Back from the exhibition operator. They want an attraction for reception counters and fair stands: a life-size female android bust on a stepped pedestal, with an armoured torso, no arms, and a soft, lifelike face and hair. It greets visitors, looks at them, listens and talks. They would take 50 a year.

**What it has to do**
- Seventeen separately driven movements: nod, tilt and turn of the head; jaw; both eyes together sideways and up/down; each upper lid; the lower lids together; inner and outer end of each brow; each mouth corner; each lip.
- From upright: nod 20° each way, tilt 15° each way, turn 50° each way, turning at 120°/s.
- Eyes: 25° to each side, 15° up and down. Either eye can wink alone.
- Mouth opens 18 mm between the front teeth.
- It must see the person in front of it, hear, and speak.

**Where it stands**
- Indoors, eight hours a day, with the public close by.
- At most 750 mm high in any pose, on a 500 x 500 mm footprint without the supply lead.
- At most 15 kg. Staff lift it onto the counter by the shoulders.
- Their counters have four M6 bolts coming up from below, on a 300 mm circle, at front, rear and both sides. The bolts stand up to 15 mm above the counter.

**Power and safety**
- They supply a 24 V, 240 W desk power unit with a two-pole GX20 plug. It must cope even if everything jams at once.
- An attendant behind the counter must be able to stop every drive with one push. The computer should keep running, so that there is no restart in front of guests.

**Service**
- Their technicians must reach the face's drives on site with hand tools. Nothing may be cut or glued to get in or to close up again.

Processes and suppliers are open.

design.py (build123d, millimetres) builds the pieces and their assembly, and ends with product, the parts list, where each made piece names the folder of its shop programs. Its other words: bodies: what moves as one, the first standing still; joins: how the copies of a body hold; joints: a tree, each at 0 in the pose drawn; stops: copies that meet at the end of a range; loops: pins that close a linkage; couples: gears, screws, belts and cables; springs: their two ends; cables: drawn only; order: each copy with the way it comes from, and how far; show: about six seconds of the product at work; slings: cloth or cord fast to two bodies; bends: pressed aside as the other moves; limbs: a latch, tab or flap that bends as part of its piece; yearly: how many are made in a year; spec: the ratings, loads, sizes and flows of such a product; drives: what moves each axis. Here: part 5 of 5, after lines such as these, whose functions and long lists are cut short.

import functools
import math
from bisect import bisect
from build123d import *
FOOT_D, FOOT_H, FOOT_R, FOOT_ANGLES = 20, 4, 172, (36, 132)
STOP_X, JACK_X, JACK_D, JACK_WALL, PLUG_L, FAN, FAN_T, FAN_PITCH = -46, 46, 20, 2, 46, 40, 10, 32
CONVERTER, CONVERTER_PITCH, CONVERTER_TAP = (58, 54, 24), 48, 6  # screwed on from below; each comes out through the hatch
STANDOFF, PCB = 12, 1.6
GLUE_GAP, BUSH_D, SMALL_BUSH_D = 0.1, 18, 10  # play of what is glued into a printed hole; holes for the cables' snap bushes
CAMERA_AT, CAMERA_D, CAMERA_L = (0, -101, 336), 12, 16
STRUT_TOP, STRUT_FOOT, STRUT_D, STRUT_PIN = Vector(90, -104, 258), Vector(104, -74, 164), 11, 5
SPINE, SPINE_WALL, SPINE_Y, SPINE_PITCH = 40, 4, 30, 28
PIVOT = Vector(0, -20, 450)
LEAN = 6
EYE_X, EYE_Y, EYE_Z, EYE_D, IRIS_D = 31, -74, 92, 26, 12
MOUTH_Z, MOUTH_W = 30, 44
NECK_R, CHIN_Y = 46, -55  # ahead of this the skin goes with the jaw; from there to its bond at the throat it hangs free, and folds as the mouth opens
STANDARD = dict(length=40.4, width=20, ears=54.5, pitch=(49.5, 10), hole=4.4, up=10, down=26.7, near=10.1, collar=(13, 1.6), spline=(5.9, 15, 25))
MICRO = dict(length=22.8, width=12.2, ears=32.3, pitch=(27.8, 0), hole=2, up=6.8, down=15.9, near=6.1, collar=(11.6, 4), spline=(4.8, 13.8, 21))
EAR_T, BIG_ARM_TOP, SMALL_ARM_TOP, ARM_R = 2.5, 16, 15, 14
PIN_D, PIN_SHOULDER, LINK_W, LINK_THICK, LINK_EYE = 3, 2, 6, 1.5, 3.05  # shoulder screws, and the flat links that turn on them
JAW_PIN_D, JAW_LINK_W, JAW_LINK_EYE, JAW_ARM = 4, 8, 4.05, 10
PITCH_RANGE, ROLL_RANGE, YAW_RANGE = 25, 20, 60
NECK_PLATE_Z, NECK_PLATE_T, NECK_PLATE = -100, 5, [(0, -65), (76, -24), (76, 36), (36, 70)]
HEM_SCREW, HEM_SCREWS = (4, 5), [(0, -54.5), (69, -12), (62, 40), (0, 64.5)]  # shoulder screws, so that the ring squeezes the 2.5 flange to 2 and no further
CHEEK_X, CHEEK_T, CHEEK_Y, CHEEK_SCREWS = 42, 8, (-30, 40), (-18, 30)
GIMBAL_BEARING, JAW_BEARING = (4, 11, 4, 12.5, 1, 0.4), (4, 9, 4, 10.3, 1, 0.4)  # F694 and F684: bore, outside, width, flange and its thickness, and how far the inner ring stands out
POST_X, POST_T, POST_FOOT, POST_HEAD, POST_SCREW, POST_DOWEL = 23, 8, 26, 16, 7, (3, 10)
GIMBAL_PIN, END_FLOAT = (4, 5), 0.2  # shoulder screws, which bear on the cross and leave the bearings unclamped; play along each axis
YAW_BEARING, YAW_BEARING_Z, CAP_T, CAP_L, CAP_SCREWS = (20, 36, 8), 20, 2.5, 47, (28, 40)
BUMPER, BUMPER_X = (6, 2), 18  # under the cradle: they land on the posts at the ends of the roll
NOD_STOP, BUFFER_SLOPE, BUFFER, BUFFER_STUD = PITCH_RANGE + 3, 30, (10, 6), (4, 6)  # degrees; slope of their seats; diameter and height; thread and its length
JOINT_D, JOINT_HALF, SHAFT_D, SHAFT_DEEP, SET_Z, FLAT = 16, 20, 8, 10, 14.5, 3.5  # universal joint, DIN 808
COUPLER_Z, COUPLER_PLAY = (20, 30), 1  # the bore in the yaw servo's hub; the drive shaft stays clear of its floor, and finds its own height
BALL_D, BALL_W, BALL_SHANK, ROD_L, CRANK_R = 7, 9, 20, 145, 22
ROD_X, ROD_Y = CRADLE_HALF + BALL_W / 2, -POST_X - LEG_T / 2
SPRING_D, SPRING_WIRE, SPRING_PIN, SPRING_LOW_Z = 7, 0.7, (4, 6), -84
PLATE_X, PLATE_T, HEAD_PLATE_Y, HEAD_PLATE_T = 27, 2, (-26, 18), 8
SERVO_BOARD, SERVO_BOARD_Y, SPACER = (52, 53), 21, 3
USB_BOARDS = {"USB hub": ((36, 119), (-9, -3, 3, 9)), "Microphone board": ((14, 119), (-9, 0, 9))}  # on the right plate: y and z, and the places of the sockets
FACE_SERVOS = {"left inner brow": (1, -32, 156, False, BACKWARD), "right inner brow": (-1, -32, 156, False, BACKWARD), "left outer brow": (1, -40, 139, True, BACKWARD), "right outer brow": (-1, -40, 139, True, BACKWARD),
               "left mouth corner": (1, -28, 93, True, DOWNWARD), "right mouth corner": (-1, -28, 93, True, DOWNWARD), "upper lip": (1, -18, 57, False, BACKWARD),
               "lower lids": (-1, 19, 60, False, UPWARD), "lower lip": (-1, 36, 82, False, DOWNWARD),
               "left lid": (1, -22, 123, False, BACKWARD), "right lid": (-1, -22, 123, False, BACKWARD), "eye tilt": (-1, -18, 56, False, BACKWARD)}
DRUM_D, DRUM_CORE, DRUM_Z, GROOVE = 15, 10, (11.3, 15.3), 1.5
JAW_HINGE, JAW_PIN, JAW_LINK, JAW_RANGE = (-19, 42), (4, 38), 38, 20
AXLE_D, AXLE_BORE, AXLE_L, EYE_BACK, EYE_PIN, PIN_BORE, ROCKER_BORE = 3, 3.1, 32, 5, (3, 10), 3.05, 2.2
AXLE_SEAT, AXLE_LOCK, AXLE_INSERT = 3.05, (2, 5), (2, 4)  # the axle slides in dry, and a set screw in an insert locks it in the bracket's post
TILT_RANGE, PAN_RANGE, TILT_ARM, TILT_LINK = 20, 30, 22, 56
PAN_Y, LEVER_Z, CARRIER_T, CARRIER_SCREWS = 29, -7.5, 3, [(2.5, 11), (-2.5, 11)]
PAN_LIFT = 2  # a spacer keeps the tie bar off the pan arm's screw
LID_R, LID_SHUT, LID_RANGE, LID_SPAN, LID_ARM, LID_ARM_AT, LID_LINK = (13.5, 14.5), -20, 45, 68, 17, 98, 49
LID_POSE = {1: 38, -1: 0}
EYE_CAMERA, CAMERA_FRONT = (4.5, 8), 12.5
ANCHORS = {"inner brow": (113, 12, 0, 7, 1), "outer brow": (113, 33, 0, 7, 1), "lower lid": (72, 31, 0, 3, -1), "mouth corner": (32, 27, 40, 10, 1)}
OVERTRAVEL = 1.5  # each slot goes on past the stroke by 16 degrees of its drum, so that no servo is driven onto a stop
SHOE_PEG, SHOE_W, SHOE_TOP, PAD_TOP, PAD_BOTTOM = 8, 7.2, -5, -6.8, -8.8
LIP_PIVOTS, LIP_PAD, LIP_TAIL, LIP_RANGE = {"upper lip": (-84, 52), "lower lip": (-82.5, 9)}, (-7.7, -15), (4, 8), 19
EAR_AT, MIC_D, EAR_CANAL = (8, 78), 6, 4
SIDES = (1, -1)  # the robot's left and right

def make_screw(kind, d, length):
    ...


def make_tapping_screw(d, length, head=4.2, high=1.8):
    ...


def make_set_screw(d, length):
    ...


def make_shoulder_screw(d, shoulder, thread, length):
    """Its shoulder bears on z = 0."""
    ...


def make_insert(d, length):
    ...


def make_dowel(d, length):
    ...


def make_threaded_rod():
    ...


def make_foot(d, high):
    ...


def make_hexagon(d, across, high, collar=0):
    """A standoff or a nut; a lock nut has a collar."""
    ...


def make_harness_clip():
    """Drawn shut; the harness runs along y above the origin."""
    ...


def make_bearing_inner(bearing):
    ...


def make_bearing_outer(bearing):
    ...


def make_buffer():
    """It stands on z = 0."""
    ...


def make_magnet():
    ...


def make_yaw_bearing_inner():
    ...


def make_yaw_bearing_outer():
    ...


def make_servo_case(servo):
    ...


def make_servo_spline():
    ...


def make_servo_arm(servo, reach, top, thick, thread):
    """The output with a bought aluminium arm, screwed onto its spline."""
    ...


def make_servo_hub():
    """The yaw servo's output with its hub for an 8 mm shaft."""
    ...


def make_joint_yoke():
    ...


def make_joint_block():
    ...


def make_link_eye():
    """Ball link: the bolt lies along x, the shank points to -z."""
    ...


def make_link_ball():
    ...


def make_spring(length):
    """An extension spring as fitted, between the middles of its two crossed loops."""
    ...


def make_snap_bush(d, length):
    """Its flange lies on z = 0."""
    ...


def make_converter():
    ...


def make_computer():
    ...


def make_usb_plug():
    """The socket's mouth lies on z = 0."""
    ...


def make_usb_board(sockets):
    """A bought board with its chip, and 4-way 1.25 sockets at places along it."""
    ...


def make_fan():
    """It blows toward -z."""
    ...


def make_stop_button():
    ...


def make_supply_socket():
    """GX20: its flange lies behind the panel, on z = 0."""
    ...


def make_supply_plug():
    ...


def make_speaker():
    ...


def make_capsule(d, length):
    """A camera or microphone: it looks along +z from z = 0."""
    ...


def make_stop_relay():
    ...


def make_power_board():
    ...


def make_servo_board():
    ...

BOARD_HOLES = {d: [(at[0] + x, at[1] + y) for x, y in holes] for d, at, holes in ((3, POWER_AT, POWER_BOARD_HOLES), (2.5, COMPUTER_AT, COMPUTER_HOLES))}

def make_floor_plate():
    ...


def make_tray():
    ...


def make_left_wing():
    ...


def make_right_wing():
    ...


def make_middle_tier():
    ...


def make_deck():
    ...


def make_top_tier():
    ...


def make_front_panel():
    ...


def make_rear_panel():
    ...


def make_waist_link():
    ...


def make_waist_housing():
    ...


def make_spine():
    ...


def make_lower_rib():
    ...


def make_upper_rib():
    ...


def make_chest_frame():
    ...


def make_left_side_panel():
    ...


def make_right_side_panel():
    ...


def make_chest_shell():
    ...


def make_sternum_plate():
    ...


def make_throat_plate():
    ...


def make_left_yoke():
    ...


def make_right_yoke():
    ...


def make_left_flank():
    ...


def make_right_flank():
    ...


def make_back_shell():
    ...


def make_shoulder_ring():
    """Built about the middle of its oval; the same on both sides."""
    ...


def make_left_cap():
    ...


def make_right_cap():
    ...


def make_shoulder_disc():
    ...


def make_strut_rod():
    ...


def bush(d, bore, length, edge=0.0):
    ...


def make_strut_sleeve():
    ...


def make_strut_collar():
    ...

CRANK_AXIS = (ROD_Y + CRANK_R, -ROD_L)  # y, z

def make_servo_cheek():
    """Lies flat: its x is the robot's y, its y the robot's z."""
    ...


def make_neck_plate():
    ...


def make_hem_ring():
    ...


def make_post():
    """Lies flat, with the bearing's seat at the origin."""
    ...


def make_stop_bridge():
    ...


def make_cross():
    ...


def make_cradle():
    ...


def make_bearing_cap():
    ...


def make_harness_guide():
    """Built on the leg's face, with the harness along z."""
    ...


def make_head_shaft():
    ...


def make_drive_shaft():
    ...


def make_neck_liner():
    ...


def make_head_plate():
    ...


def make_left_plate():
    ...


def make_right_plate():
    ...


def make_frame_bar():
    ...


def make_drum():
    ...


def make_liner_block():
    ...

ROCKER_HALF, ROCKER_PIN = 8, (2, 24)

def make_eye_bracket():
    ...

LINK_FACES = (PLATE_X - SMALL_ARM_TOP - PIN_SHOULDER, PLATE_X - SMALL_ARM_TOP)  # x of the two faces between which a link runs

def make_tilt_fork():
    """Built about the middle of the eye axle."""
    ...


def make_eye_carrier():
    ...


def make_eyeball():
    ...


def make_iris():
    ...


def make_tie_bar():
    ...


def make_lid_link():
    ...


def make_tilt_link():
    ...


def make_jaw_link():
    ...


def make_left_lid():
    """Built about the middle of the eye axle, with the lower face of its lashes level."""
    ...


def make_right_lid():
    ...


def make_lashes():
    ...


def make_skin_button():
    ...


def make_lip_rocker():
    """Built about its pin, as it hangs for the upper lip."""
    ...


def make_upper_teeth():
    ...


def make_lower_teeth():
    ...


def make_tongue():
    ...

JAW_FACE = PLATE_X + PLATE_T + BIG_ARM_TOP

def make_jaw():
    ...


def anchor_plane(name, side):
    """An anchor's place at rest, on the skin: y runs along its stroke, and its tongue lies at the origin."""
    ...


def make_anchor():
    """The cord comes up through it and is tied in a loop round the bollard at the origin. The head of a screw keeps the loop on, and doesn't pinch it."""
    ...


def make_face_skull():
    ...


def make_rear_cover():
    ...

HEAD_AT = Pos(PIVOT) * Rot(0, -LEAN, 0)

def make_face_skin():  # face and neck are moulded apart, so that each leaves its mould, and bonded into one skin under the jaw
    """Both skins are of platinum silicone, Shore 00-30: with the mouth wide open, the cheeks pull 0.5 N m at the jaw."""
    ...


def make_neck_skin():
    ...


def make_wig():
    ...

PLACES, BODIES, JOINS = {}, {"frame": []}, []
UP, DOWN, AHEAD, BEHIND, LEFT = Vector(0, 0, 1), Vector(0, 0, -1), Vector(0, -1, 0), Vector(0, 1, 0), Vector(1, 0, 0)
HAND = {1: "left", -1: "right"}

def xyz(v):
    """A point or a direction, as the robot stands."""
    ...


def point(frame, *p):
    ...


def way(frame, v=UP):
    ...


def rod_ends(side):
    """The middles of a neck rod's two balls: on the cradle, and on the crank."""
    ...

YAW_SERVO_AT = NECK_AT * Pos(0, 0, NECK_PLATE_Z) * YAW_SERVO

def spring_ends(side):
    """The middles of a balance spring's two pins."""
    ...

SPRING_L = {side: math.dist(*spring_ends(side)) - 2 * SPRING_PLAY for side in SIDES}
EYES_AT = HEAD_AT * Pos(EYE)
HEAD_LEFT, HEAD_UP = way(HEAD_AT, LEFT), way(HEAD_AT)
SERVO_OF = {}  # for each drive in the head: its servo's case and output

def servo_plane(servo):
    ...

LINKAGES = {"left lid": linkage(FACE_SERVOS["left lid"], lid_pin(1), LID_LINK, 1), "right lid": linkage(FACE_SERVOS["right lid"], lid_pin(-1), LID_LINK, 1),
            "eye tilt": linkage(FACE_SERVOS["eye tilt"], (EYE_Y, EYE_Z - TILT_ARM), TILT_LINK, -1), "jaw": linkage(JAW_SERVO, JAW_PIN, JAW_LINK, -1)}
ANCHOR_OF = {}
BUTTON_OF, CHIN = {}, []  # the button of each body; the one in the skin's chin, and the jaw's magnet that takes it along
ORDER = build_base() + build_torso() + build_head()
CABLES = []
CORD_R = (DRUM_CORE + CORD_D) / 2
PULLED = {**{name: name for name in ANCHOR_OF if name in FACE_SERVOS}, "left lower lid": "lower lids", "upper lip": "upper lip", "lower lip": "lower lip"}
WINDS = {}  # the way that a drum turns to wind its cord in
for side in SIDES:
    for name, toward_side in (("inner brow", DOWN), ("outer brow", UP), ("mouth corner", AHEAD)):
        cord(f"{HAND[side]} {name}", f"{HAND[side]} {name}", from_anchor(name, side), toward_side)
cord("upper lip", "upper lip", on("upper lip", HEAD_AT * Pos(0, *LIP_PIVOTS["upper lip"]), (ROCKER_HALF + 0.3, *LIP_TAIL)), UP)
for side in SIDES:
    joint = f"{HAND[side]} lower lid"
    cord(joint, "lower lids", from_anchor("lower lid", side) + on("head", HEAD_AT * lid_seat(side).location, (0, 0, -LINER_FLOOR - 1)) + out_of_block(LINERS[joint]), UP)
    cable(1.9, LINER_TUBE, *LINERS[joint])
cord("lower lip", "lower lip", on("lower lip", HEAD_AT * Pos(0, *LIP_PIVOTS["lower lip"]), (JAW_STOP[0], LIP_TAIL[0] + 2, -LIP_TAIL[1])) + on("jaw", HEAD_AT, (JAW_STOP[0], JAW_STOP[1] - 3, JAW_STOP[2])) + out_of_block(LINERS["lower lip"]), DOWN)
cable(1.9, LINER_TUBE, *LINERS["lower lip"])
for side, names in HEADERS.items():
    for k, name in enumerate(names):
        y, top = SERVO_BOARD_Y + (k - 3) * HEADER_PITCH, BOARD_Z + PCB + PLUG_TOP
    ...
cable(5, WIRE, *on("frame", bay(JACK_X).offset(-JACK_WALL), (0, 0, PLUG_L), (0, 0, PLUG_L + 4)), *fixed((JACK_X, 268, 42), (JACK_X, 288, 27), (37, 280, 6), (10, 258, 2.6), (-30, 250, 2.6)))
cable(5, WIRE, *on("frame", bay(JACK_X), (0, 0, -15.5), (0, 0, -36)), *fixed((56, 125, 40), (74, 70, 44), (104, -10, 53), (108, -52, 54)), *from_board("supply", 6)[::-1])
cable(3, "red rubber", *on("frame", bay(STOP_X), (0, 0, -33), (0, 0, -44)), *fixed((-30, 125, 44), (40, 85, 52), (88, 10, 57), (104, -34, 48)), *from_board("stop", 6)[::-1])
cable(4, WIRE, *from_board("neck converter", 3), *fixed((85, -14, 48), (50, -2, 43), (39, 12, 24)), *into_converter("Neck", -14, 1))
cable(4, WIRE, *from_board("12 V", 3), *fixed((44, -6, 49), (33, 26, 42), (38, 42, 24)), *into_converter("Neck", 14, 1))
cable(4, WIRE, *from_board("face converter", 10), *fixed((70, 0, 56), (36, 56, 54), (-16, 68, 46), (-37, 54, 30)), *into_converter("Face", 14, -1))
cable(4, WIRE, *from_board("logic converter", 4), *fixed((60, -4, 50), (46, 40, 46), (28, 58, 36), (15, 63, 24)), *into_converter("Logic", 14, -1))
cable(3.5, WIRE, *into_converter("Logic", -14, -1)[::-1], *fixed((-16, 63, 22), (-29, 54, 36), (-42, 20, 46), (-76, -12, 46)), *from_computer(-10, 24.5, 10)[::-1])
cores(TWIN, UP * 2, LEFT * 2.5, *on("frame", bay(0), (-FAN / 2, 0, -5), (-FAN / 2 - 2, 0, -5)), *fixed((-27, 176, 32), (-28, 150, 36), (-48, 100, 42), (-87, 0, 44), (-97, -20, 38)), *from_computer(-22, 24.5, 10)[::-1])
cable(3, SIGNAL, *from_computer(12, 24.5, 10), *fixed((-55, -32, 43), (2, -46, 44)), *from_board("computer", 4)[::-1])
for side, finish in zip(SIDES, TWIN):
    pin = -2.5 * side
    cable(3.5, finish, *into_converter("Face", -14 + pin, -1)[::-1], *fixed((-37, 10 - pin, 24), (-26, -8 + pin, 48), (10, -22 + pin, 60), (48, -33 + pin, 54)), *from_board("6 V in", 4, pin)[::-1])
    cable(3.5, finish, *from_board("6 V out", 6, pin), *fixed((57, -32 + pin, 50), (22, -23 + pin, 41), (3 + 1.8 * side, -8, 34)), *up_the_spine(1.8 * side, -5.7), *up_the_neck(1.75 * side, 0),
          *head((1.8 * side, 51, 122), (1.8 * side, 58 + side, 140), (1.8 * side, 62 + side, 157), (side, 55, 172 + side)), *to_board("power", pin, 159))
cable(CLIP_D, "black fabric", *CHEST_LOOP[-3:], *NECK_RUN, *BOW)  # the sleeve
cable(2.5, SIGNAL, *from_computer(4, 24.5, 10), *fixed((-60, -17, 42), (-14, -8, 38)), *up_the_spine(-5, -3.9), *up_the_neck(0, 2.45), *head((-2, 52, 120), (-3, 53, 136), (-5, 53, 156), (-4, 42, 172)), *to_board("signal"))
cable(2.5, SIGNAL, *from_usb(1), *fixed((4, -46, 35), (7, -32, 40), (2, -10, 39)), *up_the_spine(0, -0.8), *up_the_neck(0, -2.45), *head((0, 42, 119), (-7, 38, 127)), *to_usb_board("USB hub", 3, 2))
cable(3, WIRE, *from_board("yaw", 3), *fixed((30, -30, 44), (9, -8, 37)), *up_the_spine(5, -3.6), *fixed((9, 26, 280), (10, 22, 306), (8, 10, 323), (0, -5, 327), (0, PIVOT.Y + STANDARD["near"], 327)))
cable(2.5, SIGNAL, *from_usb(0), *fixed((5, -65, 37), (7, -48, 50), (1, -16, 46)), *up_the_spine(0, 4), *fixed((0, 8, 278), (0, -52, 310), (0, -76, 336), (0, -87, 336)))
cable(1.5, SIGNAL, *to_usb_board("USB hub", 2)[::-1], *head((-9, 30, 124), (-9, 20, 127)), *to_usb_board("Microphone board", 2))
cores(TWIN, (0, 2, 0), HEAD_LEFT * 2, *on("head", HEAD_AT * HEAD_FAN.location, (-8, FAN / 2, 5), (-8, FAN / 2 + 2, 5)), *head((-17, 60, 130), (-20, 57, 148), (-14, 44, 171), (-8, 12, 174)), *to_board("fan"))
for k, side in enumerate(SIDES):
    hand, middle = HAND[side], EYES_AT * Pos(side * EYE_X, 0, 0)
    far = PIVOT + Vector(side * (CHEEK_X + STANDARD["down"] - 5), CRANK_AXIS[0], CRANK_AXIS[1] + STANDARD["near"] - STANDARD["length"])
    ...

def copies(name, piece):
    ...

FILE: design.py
if __name__ == "__main__":
    assembly = Compound(children=[
        *copies("Floor plate", make_floor_plate()),  # Floor plate
        *copies("Foot", make_foot(FOOT_D, FOOT_H)),  # Foot
        *copies("Spine", make_spine()),  # Spine
        *copies("Button screw M6x20", make_screw("ISO7380", 6, 20)),  # Button screw M6x20
        *copies("Snap bush", make_snap_bush(BUSH_D, SPINE_WALL)),  # Snap bush
        *copies("Neck converter", make_converter()),  # Neck converter
        *copies("Face converter", make_converter()),  # Face converter
        *copies("Logic converter", make_converter()),  # Logic converter
        *copies("Button screw M3x8", make_screw("ISO7380", 3, 8)),  # Button screw M3x8
        *copies("Middle tier", make_middle_tier()),  # Middle tier
        *copies("Insert M3", make_insert(3, 5.7)),  # Insert M3
        *copies("Button screw M3x10", make_screw("ISO7380", 3, 10)),  # Button screw M3x10
        *copies("Deck", make_deck()),  # Deck
        *copies("Top tier", make_top_tier()),  # Top tier
        *copies("Left wing", make_left_wing()),  # Left wing
        *copies("Right wing", make_right_wing()),  # Right wing
        *copies("Front panel", make_front_panel()),  # Front panel
        *copies("Rear panel", make_rear_panel()),  # Rear panel
        *copies("Stop button", make_stop_button()),  # Stop button
        *copies("Button nut", make_hexagon(16, 20, 4)),  # Button nut
        *copies("Supply socket", make_supply_socket()),  # Supply socket
        *copies("Socket nut", make_hexagon(JACK_D, 23, 2)),  # Socket nut
        *copies("Fan", make_fan()),  # Fan
        *copies("Button screw M3x18", make_screw("ISO7380", 3, 18)),  # Button screw M3x18
        *copies("Lock nut M3", make_hexagon(3, 5.5, 2.4, 1.6)),  # Lock nut M3
        *copies("Tray", make_tray()),  # Tray
        *copies("Standoff M3", make_hexagon(3, 5.5, STANDOFF)),  # Standoff M3
        *copies("Countersunk screw M3x8", make_screw("ISO10642", 3, 8)),  # Countersunk screw M3x8
        *copies("Standoff M2.5", make_hexagon(2.5, 5, STANDOFF)),  # Standoff M2.5
        *copies("Countersunk screw M2.5x6", make_screw("ISO10642", 2.5, 6)),  # Countersunk screw M2.5x6
        *copies("Power board", make_power_board()),  # Power board
        *copies("Stop relay", make_stop_relay()),  # Stop relay
        *copies("Computer", make_computer()),  # Computer
        *copies("Button screw M3x6", make_screw("ISO7380", 3, 6)),  # Button screw M3x6
        *copies("Button screw M2.5x6", make_screw("ISO7380", 2.5, 6)),  # Button screw M2.5x6
        *copies("USB plug", make_usb_plug()),  # USB plug
        *copies("Supply plug", make_supply_plug()),  # Supply plug
        *copies("Waist housing", make_waist_housing()),  # Waist housing
        *copies("Button screw M4x12", make_screw("ISO7380", 4, 12)),  # Button screw M4x12
        *copies("Lower rib", make_lower_rib()),  # Lower rib
        *copies("Upper rib", make_upper_rib()),  # Upper rib
        *copies("Servo cheek", make_servo_cheek()),  # Servo cheek
        *copies("Neck servo", make_servo_case(STANDARD)),  # Neck servo
        *copies("Neck servo arm", make_servo_arm(STANDARD, CRANK_R, BIG_ARM_TOP, 4, 3)),  # Neck servo arm
        *copies("Button screw M4x8", make_screw("ISO7380", 4, 8)),  # Button screw M4x8
        *copies("Neck rod", make_threaded_rod()),  # Neck rod
        *copies("Ball link", make_link_eye()),  # Ball link
        *copies("Link ball", make_link_ball()),  # Link ball
        *copies("Cap screw M3x14", make_screw("ISO4762", 3, 14)),  # Cap screw M3x14
        *copies("Cap screw M4x12", make_screw("ISO4762", 4, 12)),  # Cap screw M4x12
        *copies("Chest frame", make_chest_frame()),  # Chest frame
        *copies("Insert M5", make_insert(5, 7)),  # Insert M5
        *copies("Strut rod", make_strut_rod()),  # Strut rod
        *copies("Strut sleeve", make_strut_sleeve()),  # Strut sleeve
        *copies("Strut collar", make_strut_collar()),  # Strut collar
        *copies("Long strut pin", make_dowel(STRUT_PIN, 24)),  # Long strut pin
        *copies("Short strut pin", make_dowel(STRUT_PIN, 20)),  # Short strut pin
        *copies("Cap screw M4x8", make_screw("ISO4762", 4, 8)),  # Cap screw M4x8
        *copies("Neck plate", make_neck_plate()),  # Neck plate
        *copies("Post dowel", make_dowel(*POST_DOWEL)),  # Post dowel
        *copies("Long snap bush", make_snap_bush(BUSH_D, NECK_PLATE_T)),  # Long snap bush
        *copies("Neck servo hub", make_servo_hub()),  # Neck servo hub
        *copies("Post", make_post()),  # Post
        *copies("Gimbal bearing", make_bearing_outer(GIMBAL_BEARING)),  # Gimbal bearing
        *copies("Gimbal bearing ring", make_bearing_inner(GIMBAL_BEARING)),  # Gimbal bearing ring
        *copies("Stop bridge", make_stop_bridge()),  # Stop bridge
        *copies("Buffer", make_buffer()),  # Buffer
        *copies("Cradle", make_cradle()),  # Cradle
        *copies("Bumper", make_foot(*BUMPER)),  # Bumper
        *copies("Cross", make_cross()),  # Cross
        *copies("Gimbal pin", make_shoulder_screw(*GIMBAL_PIN, 3, 5)),  # Gimbal pin
        *copies("Cap screw M3x16", make_screw("ISO4762", 3, 16)),  # Cap screw M3x16
        *copies("Joint yoke", make_joint_yoke()),  # Joint yoke
        *copies("Joint block", make_joint_block()),  # Joint block
        *copies("Drive shaft", make_drive_shaft()),  # Drive shaft
        *copies("Set screw", make_set_screw(4, 4)),  # Set screw
        *copies("Yaw bearing", make_yaw_bearing_outer()),  # Yaw bearing
        *copies("Yaw bearing ring", make_yaw_bearing_inner()),  # Yaw bearing ring
        *copies("Bearing cap", make_bearing_cap()),  # Bearing cap
        *copies("Head shaft", make_head_shaft()),  # Head shaft
        *copies("Left spring", make_spring(SPRING_L[1])),  # Left spring
        *copies("Spring pin", make_shoulder_screw(*SPRING_PIN, 3, 5)),  # Spring pin
        *copies("Right spring", make_spring(SPRING_L[-1])),  # Right spring
        *copies("Harness guide", make_harness_guide()),  # Harness guide
        *copies("Neck liner", make_neck_liner()),  # Neck liner
        *copies("Neck skin", make_neck_skin()),  # Neck skin
        *copies("Hem ring", make_hem_ring()),  # Hem ring
        *copies("Hem screw", make_shoulder_screw(*HEM_SCREW, 3, 5)),  # Hem screw
        *copies("Left cap", make_left_cap()),  # Left cap
        *copies("Shoulder disc", make_shoulder_disc()),  # Shoulder disc
        *copies("Short insert M3", make_insert(3, 4)),  # Short insert M3
        *copies("Loudspeaker", make_speaker()),  # Loudspeaker
        *copies("Left side panel", make_left_side_panel()),  # Left side panel
        *copies("Shoulder ring", make_shoulder_ring()),  # Shoulder ring
        *copies("Button screw M3x12", make_screw("ISO7380", 3, 12)),  # Button screw M3x12
        *copies("Right cap", make_right_cap()),  # Right cap
        *copies("Right side panel", make_right_side_panel()),  # Right side panel
        *copies("Left yoke", make_left_yoke()),  # Left yoke
        *copies("Left flank", make_left_flank()),  # Left flank
        *copies("Button screw M5x10", make_screw("ISO7380", 5, 10)),  # Button screw M5x10
        *copies("Right yoke", make_right_yoke()),  # Right yoke
        *copies("Right flank", make_right_flank()),  # Right flank
        *copies("Back shell", make_back_shell()),  # Back shell
        *copies("Chest shell", make_chest_shell()),  # Chest shell
        *copies("Sternum plate", make_sternum_plate()),  # Sternum plate
        *copies("Chest camera", make_capsule(CAMERA_D, CAMERA_L - 4)),  # Chest camera
        *copies("Throat plate", make_throat_plate()),  # Throat plate
        *copies("Waist link", make_waist_link()),  # Waist link
        *copies("Head plate", make_head_plate()),  # Head plate
        *copies("Harness clip", make_harness_clip()),  # Harness clip
        *copies("Jaw servo", make_servo_case(STANDARD)),  # Jaw servo
        *copies("Jaw servo arm", make_servo_arm(STANDARD, JAW_ARM, BIG_ARM_TOP, 4, 3)),  # Jaw servo arm
        *copies("Jaw link", make_jaw_link()),  # Jaw link
        *copies("Jaw link screw", make_shoulder_screw(JAW_PIN_D, PIN_SHOULDER, 3, 4)),  # Jaw link screw
        *copies("Link screw", make_shoulder_screw(PIN_D, PIN_SHOULDER, 2, 3)),  # Link screw
        *copies("Button screw M4x10", make_screw("ISO7380", 4, 10)),  # Button screw M4x10
        *copies("Lock nut M4", make_hexagon(4, 7, 3.2, 1.8)),  # Lock nut M4
        *copies("Face servo", make_servo_case(MICRO)),  # Face servo
        *copies("Face servo spline", make_servo_spline()),  # Face servo spline
        *copies("Drum", make_drum()),  # Drum
        *copies("Cap screw M2x6", make_screw("ISO4762", 2, 6)),  # Cap screw M2x6
        *copies("Cap screw M2x5", make_screw("ISO4762", 2, 5)),  # Cap screw M2x5
        *copies("Face servo arm", make_servo_arm(MICRO, ARM_R, SMALL_ARM_TOP, 3, 2)),  # Face servo arm
        *copies("Lid link", make_lid_link()),  # Lid link
        *copies("Left plate", make_left_plate()),  # Left plate
        *copies("Small snap bush", make_snap_bush(SMALL_BUSH_D, PLATE_T)),  # Small snap bush
        *copies("Tilt link", make_tilt_link()),  # Tilt link
        *copies("Right plate", make_right_plate()),  # Right plate
        *copies("Liner block", make_liner_block()),  # Liner block
        *copies("Tapping screw", make_tapping_screw(2.2, 8)),  # Tapping screw
        *copies("Frame bar", make_frame_bar()),  # Frame bar
        *copies("Spacer", bush(5, 2.7, SPACER)),  # Spacer
        *copies("USB hub", make_usb_board(USB_BOARDS["USB hub"][1])),  # USB hub
        *copies("Microphone board", make_usb_board(USB_BOARDS["Microphone board"][1])),  # Microphone board
        *copies("Cap screw M2.5x8", make_screw("ISO4762", 2.5, 8)),  # Cap screw M2.5x8
        *copies("Servo board", make_servo_board()),  # Servo board
        *copies("Cap screw M2.5x12", make_screw("ISO4762", 2.5, 12)),  # Cap screw M2.5x12
        *copies("Eye bracket", make_eye_bracket()),  # Eye bracket
        *copies("Tilt fork", make_tilt_fork()),  # Tilt fork
        *copies("Eye axle", make_dowel(AXLE_D, AXLE_L)),  # Eye axle
        *copies("Insert M2", make_insert(*AXLE_INSERT)),  # Insert M2
        *copies("Small set screw", make_set_screw(*AXLE_LOCK)),  # Small set screw
        *copies("Left lid", make_left_lid()),  # Left lid
        *copies("Lashes", make_lashes()),  # Lashes
        *copies("Right lid", make_right_lid()),  # Right lid
        *copies("Eye carrier", make_eye_carrier()),  # Eye carrier
        *copies("Small tapping screw", make_tapping_screw(2, 7, 3.8, 1.6)),  # Small tapping screw
        *copies("Eyeball", make_eyeball()),  # Eyeball
        *copies("Eye camera", make_capsule(*EYE_CAMERA)),  # Eye camera
        *copies("Iris", make_iris()),  # Iris
        *copies("Eye pin", make_dowel(*EYE_PIN)),  # Eye pin
        *copies("Tie bar", make_tie_bar()),  # Tie bar
        *copies("Link spacer", bush(5, PIN_D + 0.1, PAN_LIFT)),  # Link spacer
        *copies("Long link screw", make_shoulder_screw(PIN_D, PIN_SHOULDER + PAN_LIFT, 2, 3)),  # Long link screw
        *copies("Forming link screw", make_shoulder_screw(PIN_D, PIN_SHOULDER, 2, 5)),  # Forming link screw
        *copies("Upper teeth", make_upper_teeth()),  # Upper teeth
        *copies("Lip rocker", make_lip_rocker()),  # Lip rocker
        *copies("Lip pin", make_dowel(*ROCKER_PIN)),  # Lip pin
        *copies("Jaw", make_jaw()),  # Jaw
        *copies("Small bearing", make_bearing_outer(JAW_BEARING)),  # Small bearing
        *copies("Small bearing ring", make_bearing_inner(JAW_BEARING)),  # Small bearing ring
        *copies("Lower teeth", make_lower_teeth()),  # Lower teeth
        *copies("Tongue", make_tongue()),  # Tongue
        *copies("Cap screw M4x16", make_screw("ISO4762", 4, 16)),  # Cap screw M4x16
        *copies("Face skull", make_face_skull()),  # Face skull
        *copies("Anchor", make_anchor()),  # Anchor
        *copies("Flanged screw", make_tapping_screw(2, 4, 6, 1.4)),  # Flanged screw
        *copies("Microphone", make_capsule(MIC_D, 2.7)),  # Microphone

        *copies("Rear cover", make_rear_cover()),  # Rear cover
        *copies("Face skin", make_face_skin()),  # Face skin
        *copies("Magnet", make_magnet()),  # Magnet
        *copies("Skin button", make_skin_button()),  # Skin button
        *copies("Wig", make_wig()),  # Wig
    ])


def made(name, material, finish, **more):
    return {name: {"folder": name.lower().replace(" ", "_"), "material": material, "finish": finish, **more}}


def bought(name, sold_as, finish, material, grams, **more):
    return {name: {"bought": sold_as, "finish": finish, "material": material, "grams": grams, **more}}


PITCHES = {2: 0.4, 2.5: 0.45, 3: 0.5, 4: 0.7, 6: 1, 16: 1, 20: 1}


def thread(d, start, end, male=False, forming=False):
    return {"male": male, "d": d, "pitch": PITCHES[d] * (-1 if forming else 1), "from": list(start), "to": list(end)}


def shank(d, length, forming=False):
    return [thread(d, (0, 0, 0), (0, 0, -length), True, forming)]


BRONZE, GUNMETAL, BLACK, CHARCOAL, SILVER = "#6b665a paint", "#4a463c paint", "#1b1b1c paint", "#3a3b3d paint", "#b9bdbe paint"
SKIN_TONE, NYLON, ANODISED = "#e9b89c rubber", "white plastic", "aluminium"
AL, AL_SHEET = "aluminium 6061-T6", "aluminium 5052-H32"
PAINTED = {BRONZE: ("Left wing", "Right wing", "Middle tier", "Deck", "Front panel", "Rear panel"), GUNMETAL: ("Top tier", "Chest shell", "Throat plate", "Left yoke", "Right yoke", "Back shell"),
           BLACK: ("Waist housing", "Chest frame", "Left flank", "Right flank", "Shoulder disc"), CHARCOAL: ("Left cap", "Right cap"), SILVER: ("Left side panel", "Right side panel", "Shoulder ring", "Sternum plate")}
BARE_NYLON = ("Face skull", "Rear cover", "Jaw", "Eye bracket", "Tilt fork", "Eye carrier", "Liner block", "Lip rocker", "Anchor", "Harness guide")
NECK_SERVO, FACE_SERVO = "serial bus servo standard 60 g with plug-in lead, 12 V, steel gears, magnetic encoder, 3 N m, 2.7 A", "hobby servo micro 13 g, metal gears, 4.8 to 6 V, 0.18 N m"
JAW_SERVO_NAME, BALL_LINK, UNIVERSAL = "hobby servo standard 55 g, 6 V, metal gears, 1 N m, 2 A", "ball link M4, bore 3", "universal joint 16 x 40, bores 8, DIN 808"
NORMS = {"Button screw": "ISO7380", "Cap screw": "ISO4762", "Countersunk screw": "ISO10642", "Lock nut": "ISO10511"}
PIECES = [
    *[made(name, "PA12", finish) for finish, names in PAINTED.items() for name in names], *[made(name, "PA12", NYLON) for name in BARE_NYLON],
    *[made(name, "resin", "#f4f1ea plastic") for name in ("Eyeball", "Upper teeth", "Lower teeth")], made("Iris", "resin", "#3a2a22 paint"), made("Tongue", "resin", "#b5585c paint"),
    made("Left lid", "resin", "#d9a088 paint"), made("Right lid", "resin", "#d9a088 paint"), made("Lashes", "resin", "black paint"), made("Drum", "acetal (POM)", NYLON),
    *[made(name, "mild steel S235", "zinc steel") for name in ("Floor plate", "Tray")], made("Spine", "aluminium 6063-T6", ANODISED), made("Waist link", AL_SHEET, CHARCOAL),
    *[made(name, AL_SHEET, ANODISED) for name in ("Lower rib", "Upper rib", "Neck plate", "Hem ring", "Left plate", "Right plate", "Bearing cap")],
    *[made(name, AL, ANODISED) for name in ("Servo cheek", "Post", "Stop bridge", "Cross", "Cradle", "Head plate", "Frame bar")],
    *[made(name, "stainless steel 304", "stainless steel") for name in ("Tie bar", "Lid link", "Tilt link", "Jaw link")], *[made(name, "stainless steel 303", "stainless steel") for name in ("Head shaft", "Drive shaft")],
    made("Strut rod", AL, "black aluminium"), made("Strut sleeve", "copper", "copper"), made("Strut collar", "stainless steel 303", "stainless steel"), made("Skin button", "stainless steel 430", "stainless steel"),
    made("Face skin", "silicone", SKIN_TONE), made("Neck skin", "silicone", SKIN_TONE), made("Power board", "FR4", "green plastic"), made("Servo board", "FR4", "green plastic"),
    *[{name: {"bought": f"{norm} {name.split()[-1]}"}} for name in PLACES for kind, norm in NORMS.items() if name.startswith(kind)],
    {"Button screw M5x10": {"bought": "ISO7380 M5x10", "finish": "stainless steel"}},
    *[{name: {"bought": size}} for name, size in {
        "Insert M2": "INSERT M2x4", "Small set screw": "ISO4026 M2x5", "Magnet": "MAGNET 3x3",
        "Insert M3": "INSERT M3x5.7", "Short insert M3": "INSERT M3x4", "Insert M5": "INSERT M5x7", "Set screw": "ISO4026 M4x4", "Tapping screw": "TAPPING 2.2x8", "Foot": "FOOT 20x4", "Neck rod": "ROD M4x125",
        "Long strut pin": "ISO2338 5x24", "Short strut pin": "ISO2338 5x20", "Eye axle": "ISO2338 3x32", "Eye pin": "ISO2338 3x10", "Lip pin": "ISO2338 2x24", "Post dowel": "ISO2338 3x10", "Bumper": "FOOT 6x2"}.items()],
    *[bought(name, "crossed roller bearing 20 x 36 x 8, split outer ring, 3.1 kN", "steel", "bearing steel", grams) for name, grams in (("Yaw bearing", 23.6), ("Yaw bearing ring", 16.4))],
    *[bought(name, "flanged ball bearing F694, extended inner ring, 350 N static", "steel", "steel", grams) for name, grams in (("Gimbal bearing", 1.6), ("Gimbal bearing ring", 0.4))],
    bought("Small bearing", "flanged ball bearing F684, extended inner ring", "steel", "steel", 0.8), bought("Small bearing ring", "flanged ball bearing F684, extended inner ring", "steel", "steel", 0.4),
    *[bought(f"Standoff M{d}", f"hexagon standoff M{d} x 12, female-female, brass", "brass", "brass", 2, threads=[thread(d, (0, 0, z), (0, 0, STANDOFF / 2)) for z in (0, STANDOFF)]) for d in BOARD_HOLES],
    bought("Harness clip", "nylon P-clip 8 mm, 10 wide, M3, black", "black plastic", "PA6", 0.75),
    bought("Spacer", "nylon spacer 5 x 3, bore 2.7", NYLON, "PA6", 0.05), bought("Snap bush", "nylon cable bush for an 18 hole", "black plastic", "PA6", 0.3), bought("Long snap bush", "nylon cable bush for an 18 hole in a 5 plate", "black plastic", "PA6", 0.4),
    bought("Small snap bush", "nylon cable bush for a 10 hole", "black plastic", "PA6", 0.1),
    bought("Link screw", "shoulder screw 3 x 2, M2 x 3", "stainless steel", "steel", 0.4, threads=shank(2, 3)),
    bought("Long link screw", "shoulder screw 3 x 4, M2 x 3", "stainless steel", "steel", 0.5, threads=shank(2, 3)), bought("Link spacer", "nylon spacer 5 x 2, bore 3.1", NYLON, "PA6", 0.03),
    bought("Jaw link screw", "shoulder screw 4 x 2, M3 x 4", "stainless steel", "steel", 0.9, threads=shank(3, 4)),
    bought("Forming link screw", "shoulder screw 3 x 2, thread-forming 2 x 5 for plastics", "stainless steel", "steel", 0.4, threads=shank(2, 5, True)),
    bought("Small tapping screw", "thread-forming pan screw for plastics 2 x 7", "zinc steel", "steel", 0.25, threads=shank(2, 7, True)),
    bought("Flanged screw", "thread-forming flange screw for plastics 2 x 4, head 6", "zinc steel", "steel", 0.3, threads=shank(2, 4, True)),
    bought("Spring pin", "shoulder screw 4 x 6, M3 x 5", "blackened steel", "steel", 1.4, threads=shank(3, 5)),
    bought("Buffer", "polyurethane buffer 10 x 6, 90 Shore A, on a steel stud M4 x 6", "black rubber", "TPU", 1.3, threads=shank(*BUFFER_STUD)),
    *[bought(name, "shoulder screw 4 x 5, M3 x 5", "blackened steel", "steel", 1.3, threads=shank(3, 5)) for name in ("Gimbal pin", "Hem screw")],
    *[bought(f"{hand} spring", "extension spring 0.7 x 7 x 55, crossed loops, 0.15 N/mm", "stainless steel", "spring steel", 3.5) for hand in ("Left", "Right")],
    bought("Ball link", BALL_LINK, "black plastic", "PA6", 1.2, threads=[thread(4, (0, 0, -BALL_SHANK), (0, 0, -BALL_SHANK / 2))]), bought("Link ball", BALL_LINK, "steel", "steel", 1.2),
    bought("Joint yoke", UNIVERSAL, "steel", "steel", 18, threads=[thread(4, (0, -JOINT_D / 2, SET_Z), (0, -SHAFT_D / 2, SET_Z))]), bought("Joint block", UNIVERSAL, "steel", "steel", 4),
    bought("Neck servo", NECK_SERVO, "black plastic", "PA6", 56), bought("Neck servo arm", NECK_SERVO, "#b02020 paint", "aluminium", 4, threads=[thread(3, (CRANK_R, 0, BIG_ARM_TOP), (CRANK_R, 0, BIG_ARM_TOP - 4))]),
    bought("Neck servo hub", NECK_SERVO, "aluminium", "aluminium", 9, threads=[thread(4, (JOINT_D / 2, 0, sum(COUPLER_Z) / 2), (SHAFT_D / 2, 0, sum(COUPLER_Z) / 2))]),
    bought("Jaw servo", JAW_SERVO_NAME, "black plastic", "PA6", 52), bought("Jaw servo arm", JAW_SERVO_NAME, "#b02020 paint", "aluminium", 3, threads=[thread(3, (JAW_ARM, 0, BIG_ARM_TOP), (JAW_ARM, 0, BIG_ARM_TOP - 4))]),
    bought("Face servo", FACE_SERVO, "black plastic", "PA6", 12), bought("Face servo arm", FACE_SERVO, "#b02020 paint", "aluminium", 1.3, threads=[thread(2, (ARM_R, 0, SMALL_ARM_TOP), (ARM_R, 0, SMALL_ARM_TOP - 3))]),
    bought("Face servo spline", FACE_SERVO, "brass", "brass", 0.8, threads=[thread(2, (0, 0, MICRO["spline"][1]), (0, 0, MICRO["spline"][1] - 5))]),
    *[bought(f"{use} converter", f"potted step-down converter 24 V to {rating}, current limited, with M3 threads in its base", "aluminium", "aluminium", 115,
             threads=[thread(3, (x, 0, 0), (x, 0, CONVERTER_TAP)) for x in (CONVERTER_PITCH / 2, -CONVERTER_PITCH / 2)]) for use, rating in (("Neck", "12 V 10 A"), ("Face", "6 V 15 A"), ("Logic", "5 V 5 A"))],
    bought("Computer", "single-board computer 85 x 56 with heat sink, 5 V 3 A, Wi-Fi, USB, UART, I2C, sound out", "green plastic", "FR4", 70),
    bought("USB plug", "USB-A plug, moulded on its lead, 2 A", "black plastic", "PVC", 7), bought("USB hub", "USB 2.0 hub board 18 x 28, 3 ports, 4-way 1.25 sockets, 5 V 0.05 A", "green plastic", "FR4", 2.5),
    bought("Microphone board", "USB sound board 18 x 28 with two microphone preamplifiers, 5 V 0.05 A", "green plastic", "FR4", 2.5),
    bought("Fan", "axial fan 40 x 40 x 10, 5 V 0.9 W, 11 m3/h", "black plastic", "PBT", 14),
    bought("Stop button", "emergency stop button M16, 30 mm head, twist release, 1 NC 24 V 3 A", "red plastic", "PA6", 22, threads=shank(16, 12)),
    bought("Stop relay", "relay with forcibly guided contacts 40 x 13 x 24, 3 NO and 1 NC, 6 A, coil 24 V", "black plastic", "PBT", 20),
    bought("Supply socket", "GX20-2 aviation panel socket, whole, 10 A", "nickel", "zinc alloy", 19, threads=[thread(JACK_D, (0, 0, 0), (0, 0, 13), True)]),
    bought("Supply plug", "GX aviation plug GX20-2, 10 A, on the lead of a 24 V 240 W desk power unit", "nickel", "zinc alloy", 40, threads=[thread(JACK_D, (0, 0, 4.5), (0, 0, 13))]),
    *[bought(name, f"panel nut M{d} x 1, {high} high", "nickel brass", "brass", grams, threads=[thread(d, (0, 0, 0), (0, 0, high))]) for name, d, high, grams in (("Button nut", 16, 4, 4.8), ("Socket nut", JACK_D, 2, 2.4))],
    bought("Loudspeaker", "round loudspeaker 57 x 17, 8 ohm, 2 W, without screw holes", "black paint", "steel", 50), bought("Microphone", "electret microphone capsule 6 x 2.7", "aluminium", "aluminium", 0.3),
    bought("Chest camera", "USB camera 12 x 12, 1080p, 5 V 0.2 A, with a 4-way 1.25 socket in its back", "black plastic", "ABS", 4), bought("Eye camera", "USB endoscope camera 4.5 x 8, 720p, 5 V 0.1 A, on a lead with a 4-way 1.25 plug", "black plastic", "steel", 0.6),
    bought("Neck liner", "soft foam pipe sleeve, bore 78, wall 4", "dark grey foam", "foam", 3), bought("Wig", "platinum blonde wig, straight with a fringe, on a stretch cap with hook-and-loop strips", "#ddd8c6 fabric", "fabric", 170),
]


def hinge(name, on, place, axis, span=None, moves=None):
    return {"name": name, "type": "hinge", "on": on, "moves": moves or name, "at": xyz(place), "axis": xyz(axis), **({"range": list(span)} if span else {})}


def in_head(y, z, x=0):
    return point(HEAD_AT, x, y, z)


def loop(a, b, place, axis, kind="pin"):
    return {"between": [a, b], "at": xyz(place), "axis": xyz(axis), **({"type": "ball"} if kind == "ball" else {})}


LINK_X_OF = {"left lid": sum(LINK_FACES) / 2, "right lid": -sum(LINK_FACES) / 2, "eye tilt": -sum(LINK_FACES) / 2, "jaw": JAW_FACE + PIN_SHOULDER / 2}
LEVER_AT = lambda x, y: point(EYES_AT, x, y, LEVER_Z - PIN_SHOULDER / 2)
# From the upright head, each axis has its whole range; where several come near their ends together, the controller keeps the head off the collar
JOINTS = [
    hinge("neck pitch", "frame", PIVOT, LEFT, (-PITCH_RANGE, PITCH_RANGE), "cross"), hinge("neck roll", "cross", PIVOT, BEHIND, (LEAN - ROLL_RANGE, LEAN + ROLL_RANGE), "cradle"),
    {**hinge("neck yaw", "cradle", in_head(0, YAW_BEARING_Z + YAW_BEARING[2] / 2), HEAD_UP, (-YAW_RANGE, YAW_RANGE), "head"), "after": {"neck pitch": 0, "neck roll": LEAN}},
    hinge("yaw shaft", "frame", point(YAW_SERVO_AT, 0, 0, STANDARD["up"]), UP), hinge("joint block", "yaw shaft", PIVOT, LEFT),
    *[hinge(f"{HAND[side]} crank", "frame", PIVOT + Vector(side * (CHEEK_X - STANDARD["up"]), *CRANK_AXIS), LEFT) for side in SIDES],
    *[{**hinge(f"{HAND[side]} rod", f"{HAND[side]} crank", rod_ends(side)[1], (rod_ends(side)[0] - rod_ends(side)[1]).normalized()), "type": "ball"} for side in SIDES],
    hinge("jaw", "head", in_head(*JAW_HINGE), HEAD_LEFT, (0, JAW_RANGE)), hinge("eye tilt", "head", EYES_AT.position, HEAD_LEFT, (-TILT_RANGE, TILT_RANGE), "eye carrier"),
    hinge("eye pan", "eye carrier", point(EYES_AT, EYE_X, 0, 0), HEAD_UP, (-PAN_RANGE, PAN_RANGE), "left eye"), hinge("right eye", "eye carrier", point(EYES_AT, -EYE_X, 0, 0), HEAD_UP),
    hinge("tie bar", "left eye", LEVER_AT(EYE_X, ARM_R), HEAD_UP), hinge("eye pan arm", "eye carrier", point(EYES_AT, 0, PAN_Y, 0), HEAD_UP),
    *[hinge(f"{HAND[side]} lid", "head", point(EYES_AT, side * 12, 0, 0), -HEAD_LEFT, (-LID_POSE[side], LID_RANGE - LID_POSE[side])) for side in SIDES],
    *[joint for name, (axis, near, _) in LINKAGES.items() for joint in (hinge(f"{name} arm", "head", in_head(*axis, LINK_X_OF[name]), HEAD_LEFT), hinge(f"{name} link", f"{name} arm", in_head(*near, LINK_X_OF[name]), HEAD_LEFT))],
    hinge("upper lip", "head", in_head(*LIP_PIVOTS["upper lip"]), -HEAD_LEFT, (0, LIP_RANGE)), hinge("lower lip", "jaw", in_head(*LIP_PIVOTS["lower lip"]), HEAD_LEFT, (0, LIP_RANGE)),
    *[{**hinge(f"{HAND[side]} {name}", "head", point(place, 0, 0, PAD_TOP), way(place, BEHIND), (0, row[3] + OVERTRAVEL)), "type": "slide"} for name, row in ANCHORS.items() for side in SIDES for place in [HEAD_AT * anchor_plane(name, side).location]],
    *[hinge(f"{name} drum", "head", point(place, 0, 0, DRUM_Z[0]), way(place)) for name, servo in FACE_SERVOS.items() if name not in LINKAGES for place in [HEAD_AT * servo_plane(servo).location]],
]
LOOPS = [
    loop("joint block", "head", PIVOT + BEHIND * 6, BEHIND), *[loop(f"{HAND[side]} rod", "cradle", rod_ends(side)[0], LEFT, "ball") for side in SIDES],
    loop("tie bar", "right eye", LEVER_AT(-EYE_X, ARM_R), HEAD_UP), loop("tie bar", "eye pan arm", LEVER_AT(0, ARM_R + PAN_Y), HEAD_UP),
    *[loop(f"{name} link", "eye carrier" if name == "eye tilt" else name, in_head(*far, LINK_X_OF[name]), HEAD_LEFT) for name, (_, _, far) in LINKAGES.items()],
]

# Each drum winds a cord, which only pulls; the skin's stretch draws it back. Degrees of the drum for a millimetre of an anchor, or for a degree of a lip's rocker
CORD_RATIO = lambda joint: math.degrees(1 / CORD_R) if joint in ANCHOR_OF else LIP_TAIL[1] / CORD_R
COUPLES = [{"follows": f"{drum} drum", "drive": joint, "ratio": round(WINDS[joint] * CORD_RATIO(joint), 3), "cable": True} for joint, drum in PULLED.items()]
COUPLES += [{"follows": "right lower lid", "drive": "lower lids drum", "ratio": round(WINDS["right lower lid"] / CORD_RATIO("right lower lid"), 5), "cable": True}]
COUPLES += [{"follows": "chin", "drive": "jaw", "ratio": 1, "between": CHIN}]


def drive(joint, by, stall, speed, gain, **more):
    """A servo gives a third of its stall torque for long; gain is the leverage between it and the joint."""
    return {"joint": joint, "by": by, "rated": round(stall * gain / 3, 2), "peak": round(stall * gain, 2), "speed": round(speed / gain), **more}


MICRO_STALL, MICRO_SPEED = 0.18, 750  # N m as sold, and degrees a second on the 6 V rail
DRIVES = [
    drive("neck pitch", ["Neck servo-1", "Neck servo arm-1"], 3, 270, -ROD_Y / CRANK_R, **{"with": "neck roll"}), drive("neck roll", ["Neck servo-2", "Neck servo arm-2"], 3, 270, ROD_X / CRANK_R, **{"with": "neck pitch"}),
    drive("neck yaw", ["Neck servo-3", "Neck servo hub-1"], 3, 270, 1), drive("jaw", SERVO_OF["jaw"], 1, 350, math.dist(JAW_HINGE, JAW_PIN) / JAW_ARM),
    drive("eye tilt", SERVO_OF["eye tilt"], MICRO_STALL, MICRO_SPEED, TILT_ARM / ARM_R), drive("eye pan", SERVO_OF["eye pan"], MICRO_STALL, MICRO_SPEED, 1),
    *[drive(f"{hand} lid", SERVO_OF[f"{hand} lid"], MICRO_STALL, MICRO_SPEED, LID_ARM / ARM_R) for hand in HAND.values()],
    *[{**drive(joint, SERVO_OF[drum], MICRO_STALL, MICRO_SPEED, 1000 / CORD_R), "speed": round(MICRO_SPEED / CORD_RATIO(joint))} if joint in ANCHOR_OF else drive(joint, SERVO_OF[drum], MICRO_STALL, MICRO_SPEED, CORD_RATIO(joint)) for joint, drum in PULLED.items()],
]


def face(brows=0.0, smile=0.0, lids=1.0):
    """An expression: each value is a share of the stroke, which ends short of the slot's end."""
    move = {f"{HAND[side]} lid": lids * LID_POSE[1] - LID_POSE[side] for side in SIDES}
    move.update({f"{hand} {name}": share * ANCHORS[name][3] for hand in HAND.values() for name, share in (("inner brow", brows), ("outer brow", brows), ("mouth corner", smile))})
    return {**move, "left lower lid": smile * ANCHORS["lower lid"][3]}


def pose(seconds, pitch, roll, yaw, pan, tilt, jaw, lips, **expression):
    return {"move": {"neck pitch": pitch, "neck roll": roll, "neck yaw": yaw, "eye pan": pan, "eye tilt": tilt, "jaw": jaw, "upper lip": lips, "lower lip": lips, **face(**expression)}, "seconds": seconds}


product = {
    "name": "Female android bust",
    "yearly": 50,
    "pieces": {name: entry for piece in PIECES for name, entry in piece.items()},
    "bodies": BODIES,
    "joins": JOINS,
    "joints": JOINTS,
    "stops": [{"joint": joint["name"], "at": end, "between": [ANCHOR_OF[joint["name"]], "Face skull-1"]} for joint in JOINTS if joint["type"] == "slide" for end in joint["range"]]
             + [{"joint": "neck pitch", "at": side * NOD_STOP, "between": ["Cradle-1", f"Buffer-{k + 1}"]} for k, side in enumerate(SIDES)]
             + [{"joint": "neck roll", "at": LEAN + side * ROLL_RANGE, "between": [f"Bumper-{k + 1}", f"Post-{k + 1}"]} for k, side in enumerate(SIDES)],
    "loops": LOOPS,
    "couples": COUPLES,
    "limbs": [{"name": "chin", "of": "Face skin-1", "box": [[-70, -120, -20], [70, CHIN_Y, MOUTH_Z]], "at": xyz(in_head(*JAW_HINGE)), "axis": xyz(HEAD_LEFT), "range": [0, JAW_RANGE], "with": CHIN[:1]}],
    # The skin stretches between the buttons that are bonded into it, and the throat folds under the chin
    "bends": [["Face skin-1", copy] for copy in (*[BUTTON_OF[body] for body in ANCHOR_OF], *BODIES["upper lip"])] + [["chin", copy] for copy in BODIES["lower lip"]]
             + [["Face skin-1", "Jaw-1"], ["Neck skin-1", "chin"], ["Neck skin-1", "Jaw-1"]],
    "slings": [["Neck skin-1", "frame", "head"]],  # clamped on the neck plate below; above, bonded to the face and held to the rear cover by hook-and-loop
    "springs": [{"copy": f"{HAND[side].title()} spring-1", "from": ["cradle", xyz(spring_ends(side)[0])], "to": ["frame", xyz(spring_ends(side)[1])]} for side in SIDES],
    "drives": DRIVES,
    "cables": CABLES,
    "order": ORDER,
    "show": [pose(1.2, -6, LEAN, 35, 20, -8, 0, 0, brows=1), pose(0.5, -4, LEAN, 35, 0, 0, 12, 12, brows=0.6, smile=0.5), pose(0.4, 0, LEAN, 30, -20, 0, 2, 0, smile=0.5),
             pose(1.5, 0, 16, -35, -10, 0, 10, 10, smile=1), pose(0.8, 14, LEAN, -15, 0, -12, 0, 0, smile=0.6, lids=0), pose(0.8, -8, 0, 0, 0, 8, 6, 8, brows=0.7, smile=1),
             {"move": {joint: 0 for joint in pose(0, 0, 0, 0, 0, 0, 0, 0)["move"]}, "seconds": 0.8}],
    "spec": {"grams": 12000, "volts": 24, "watts": 240},
}
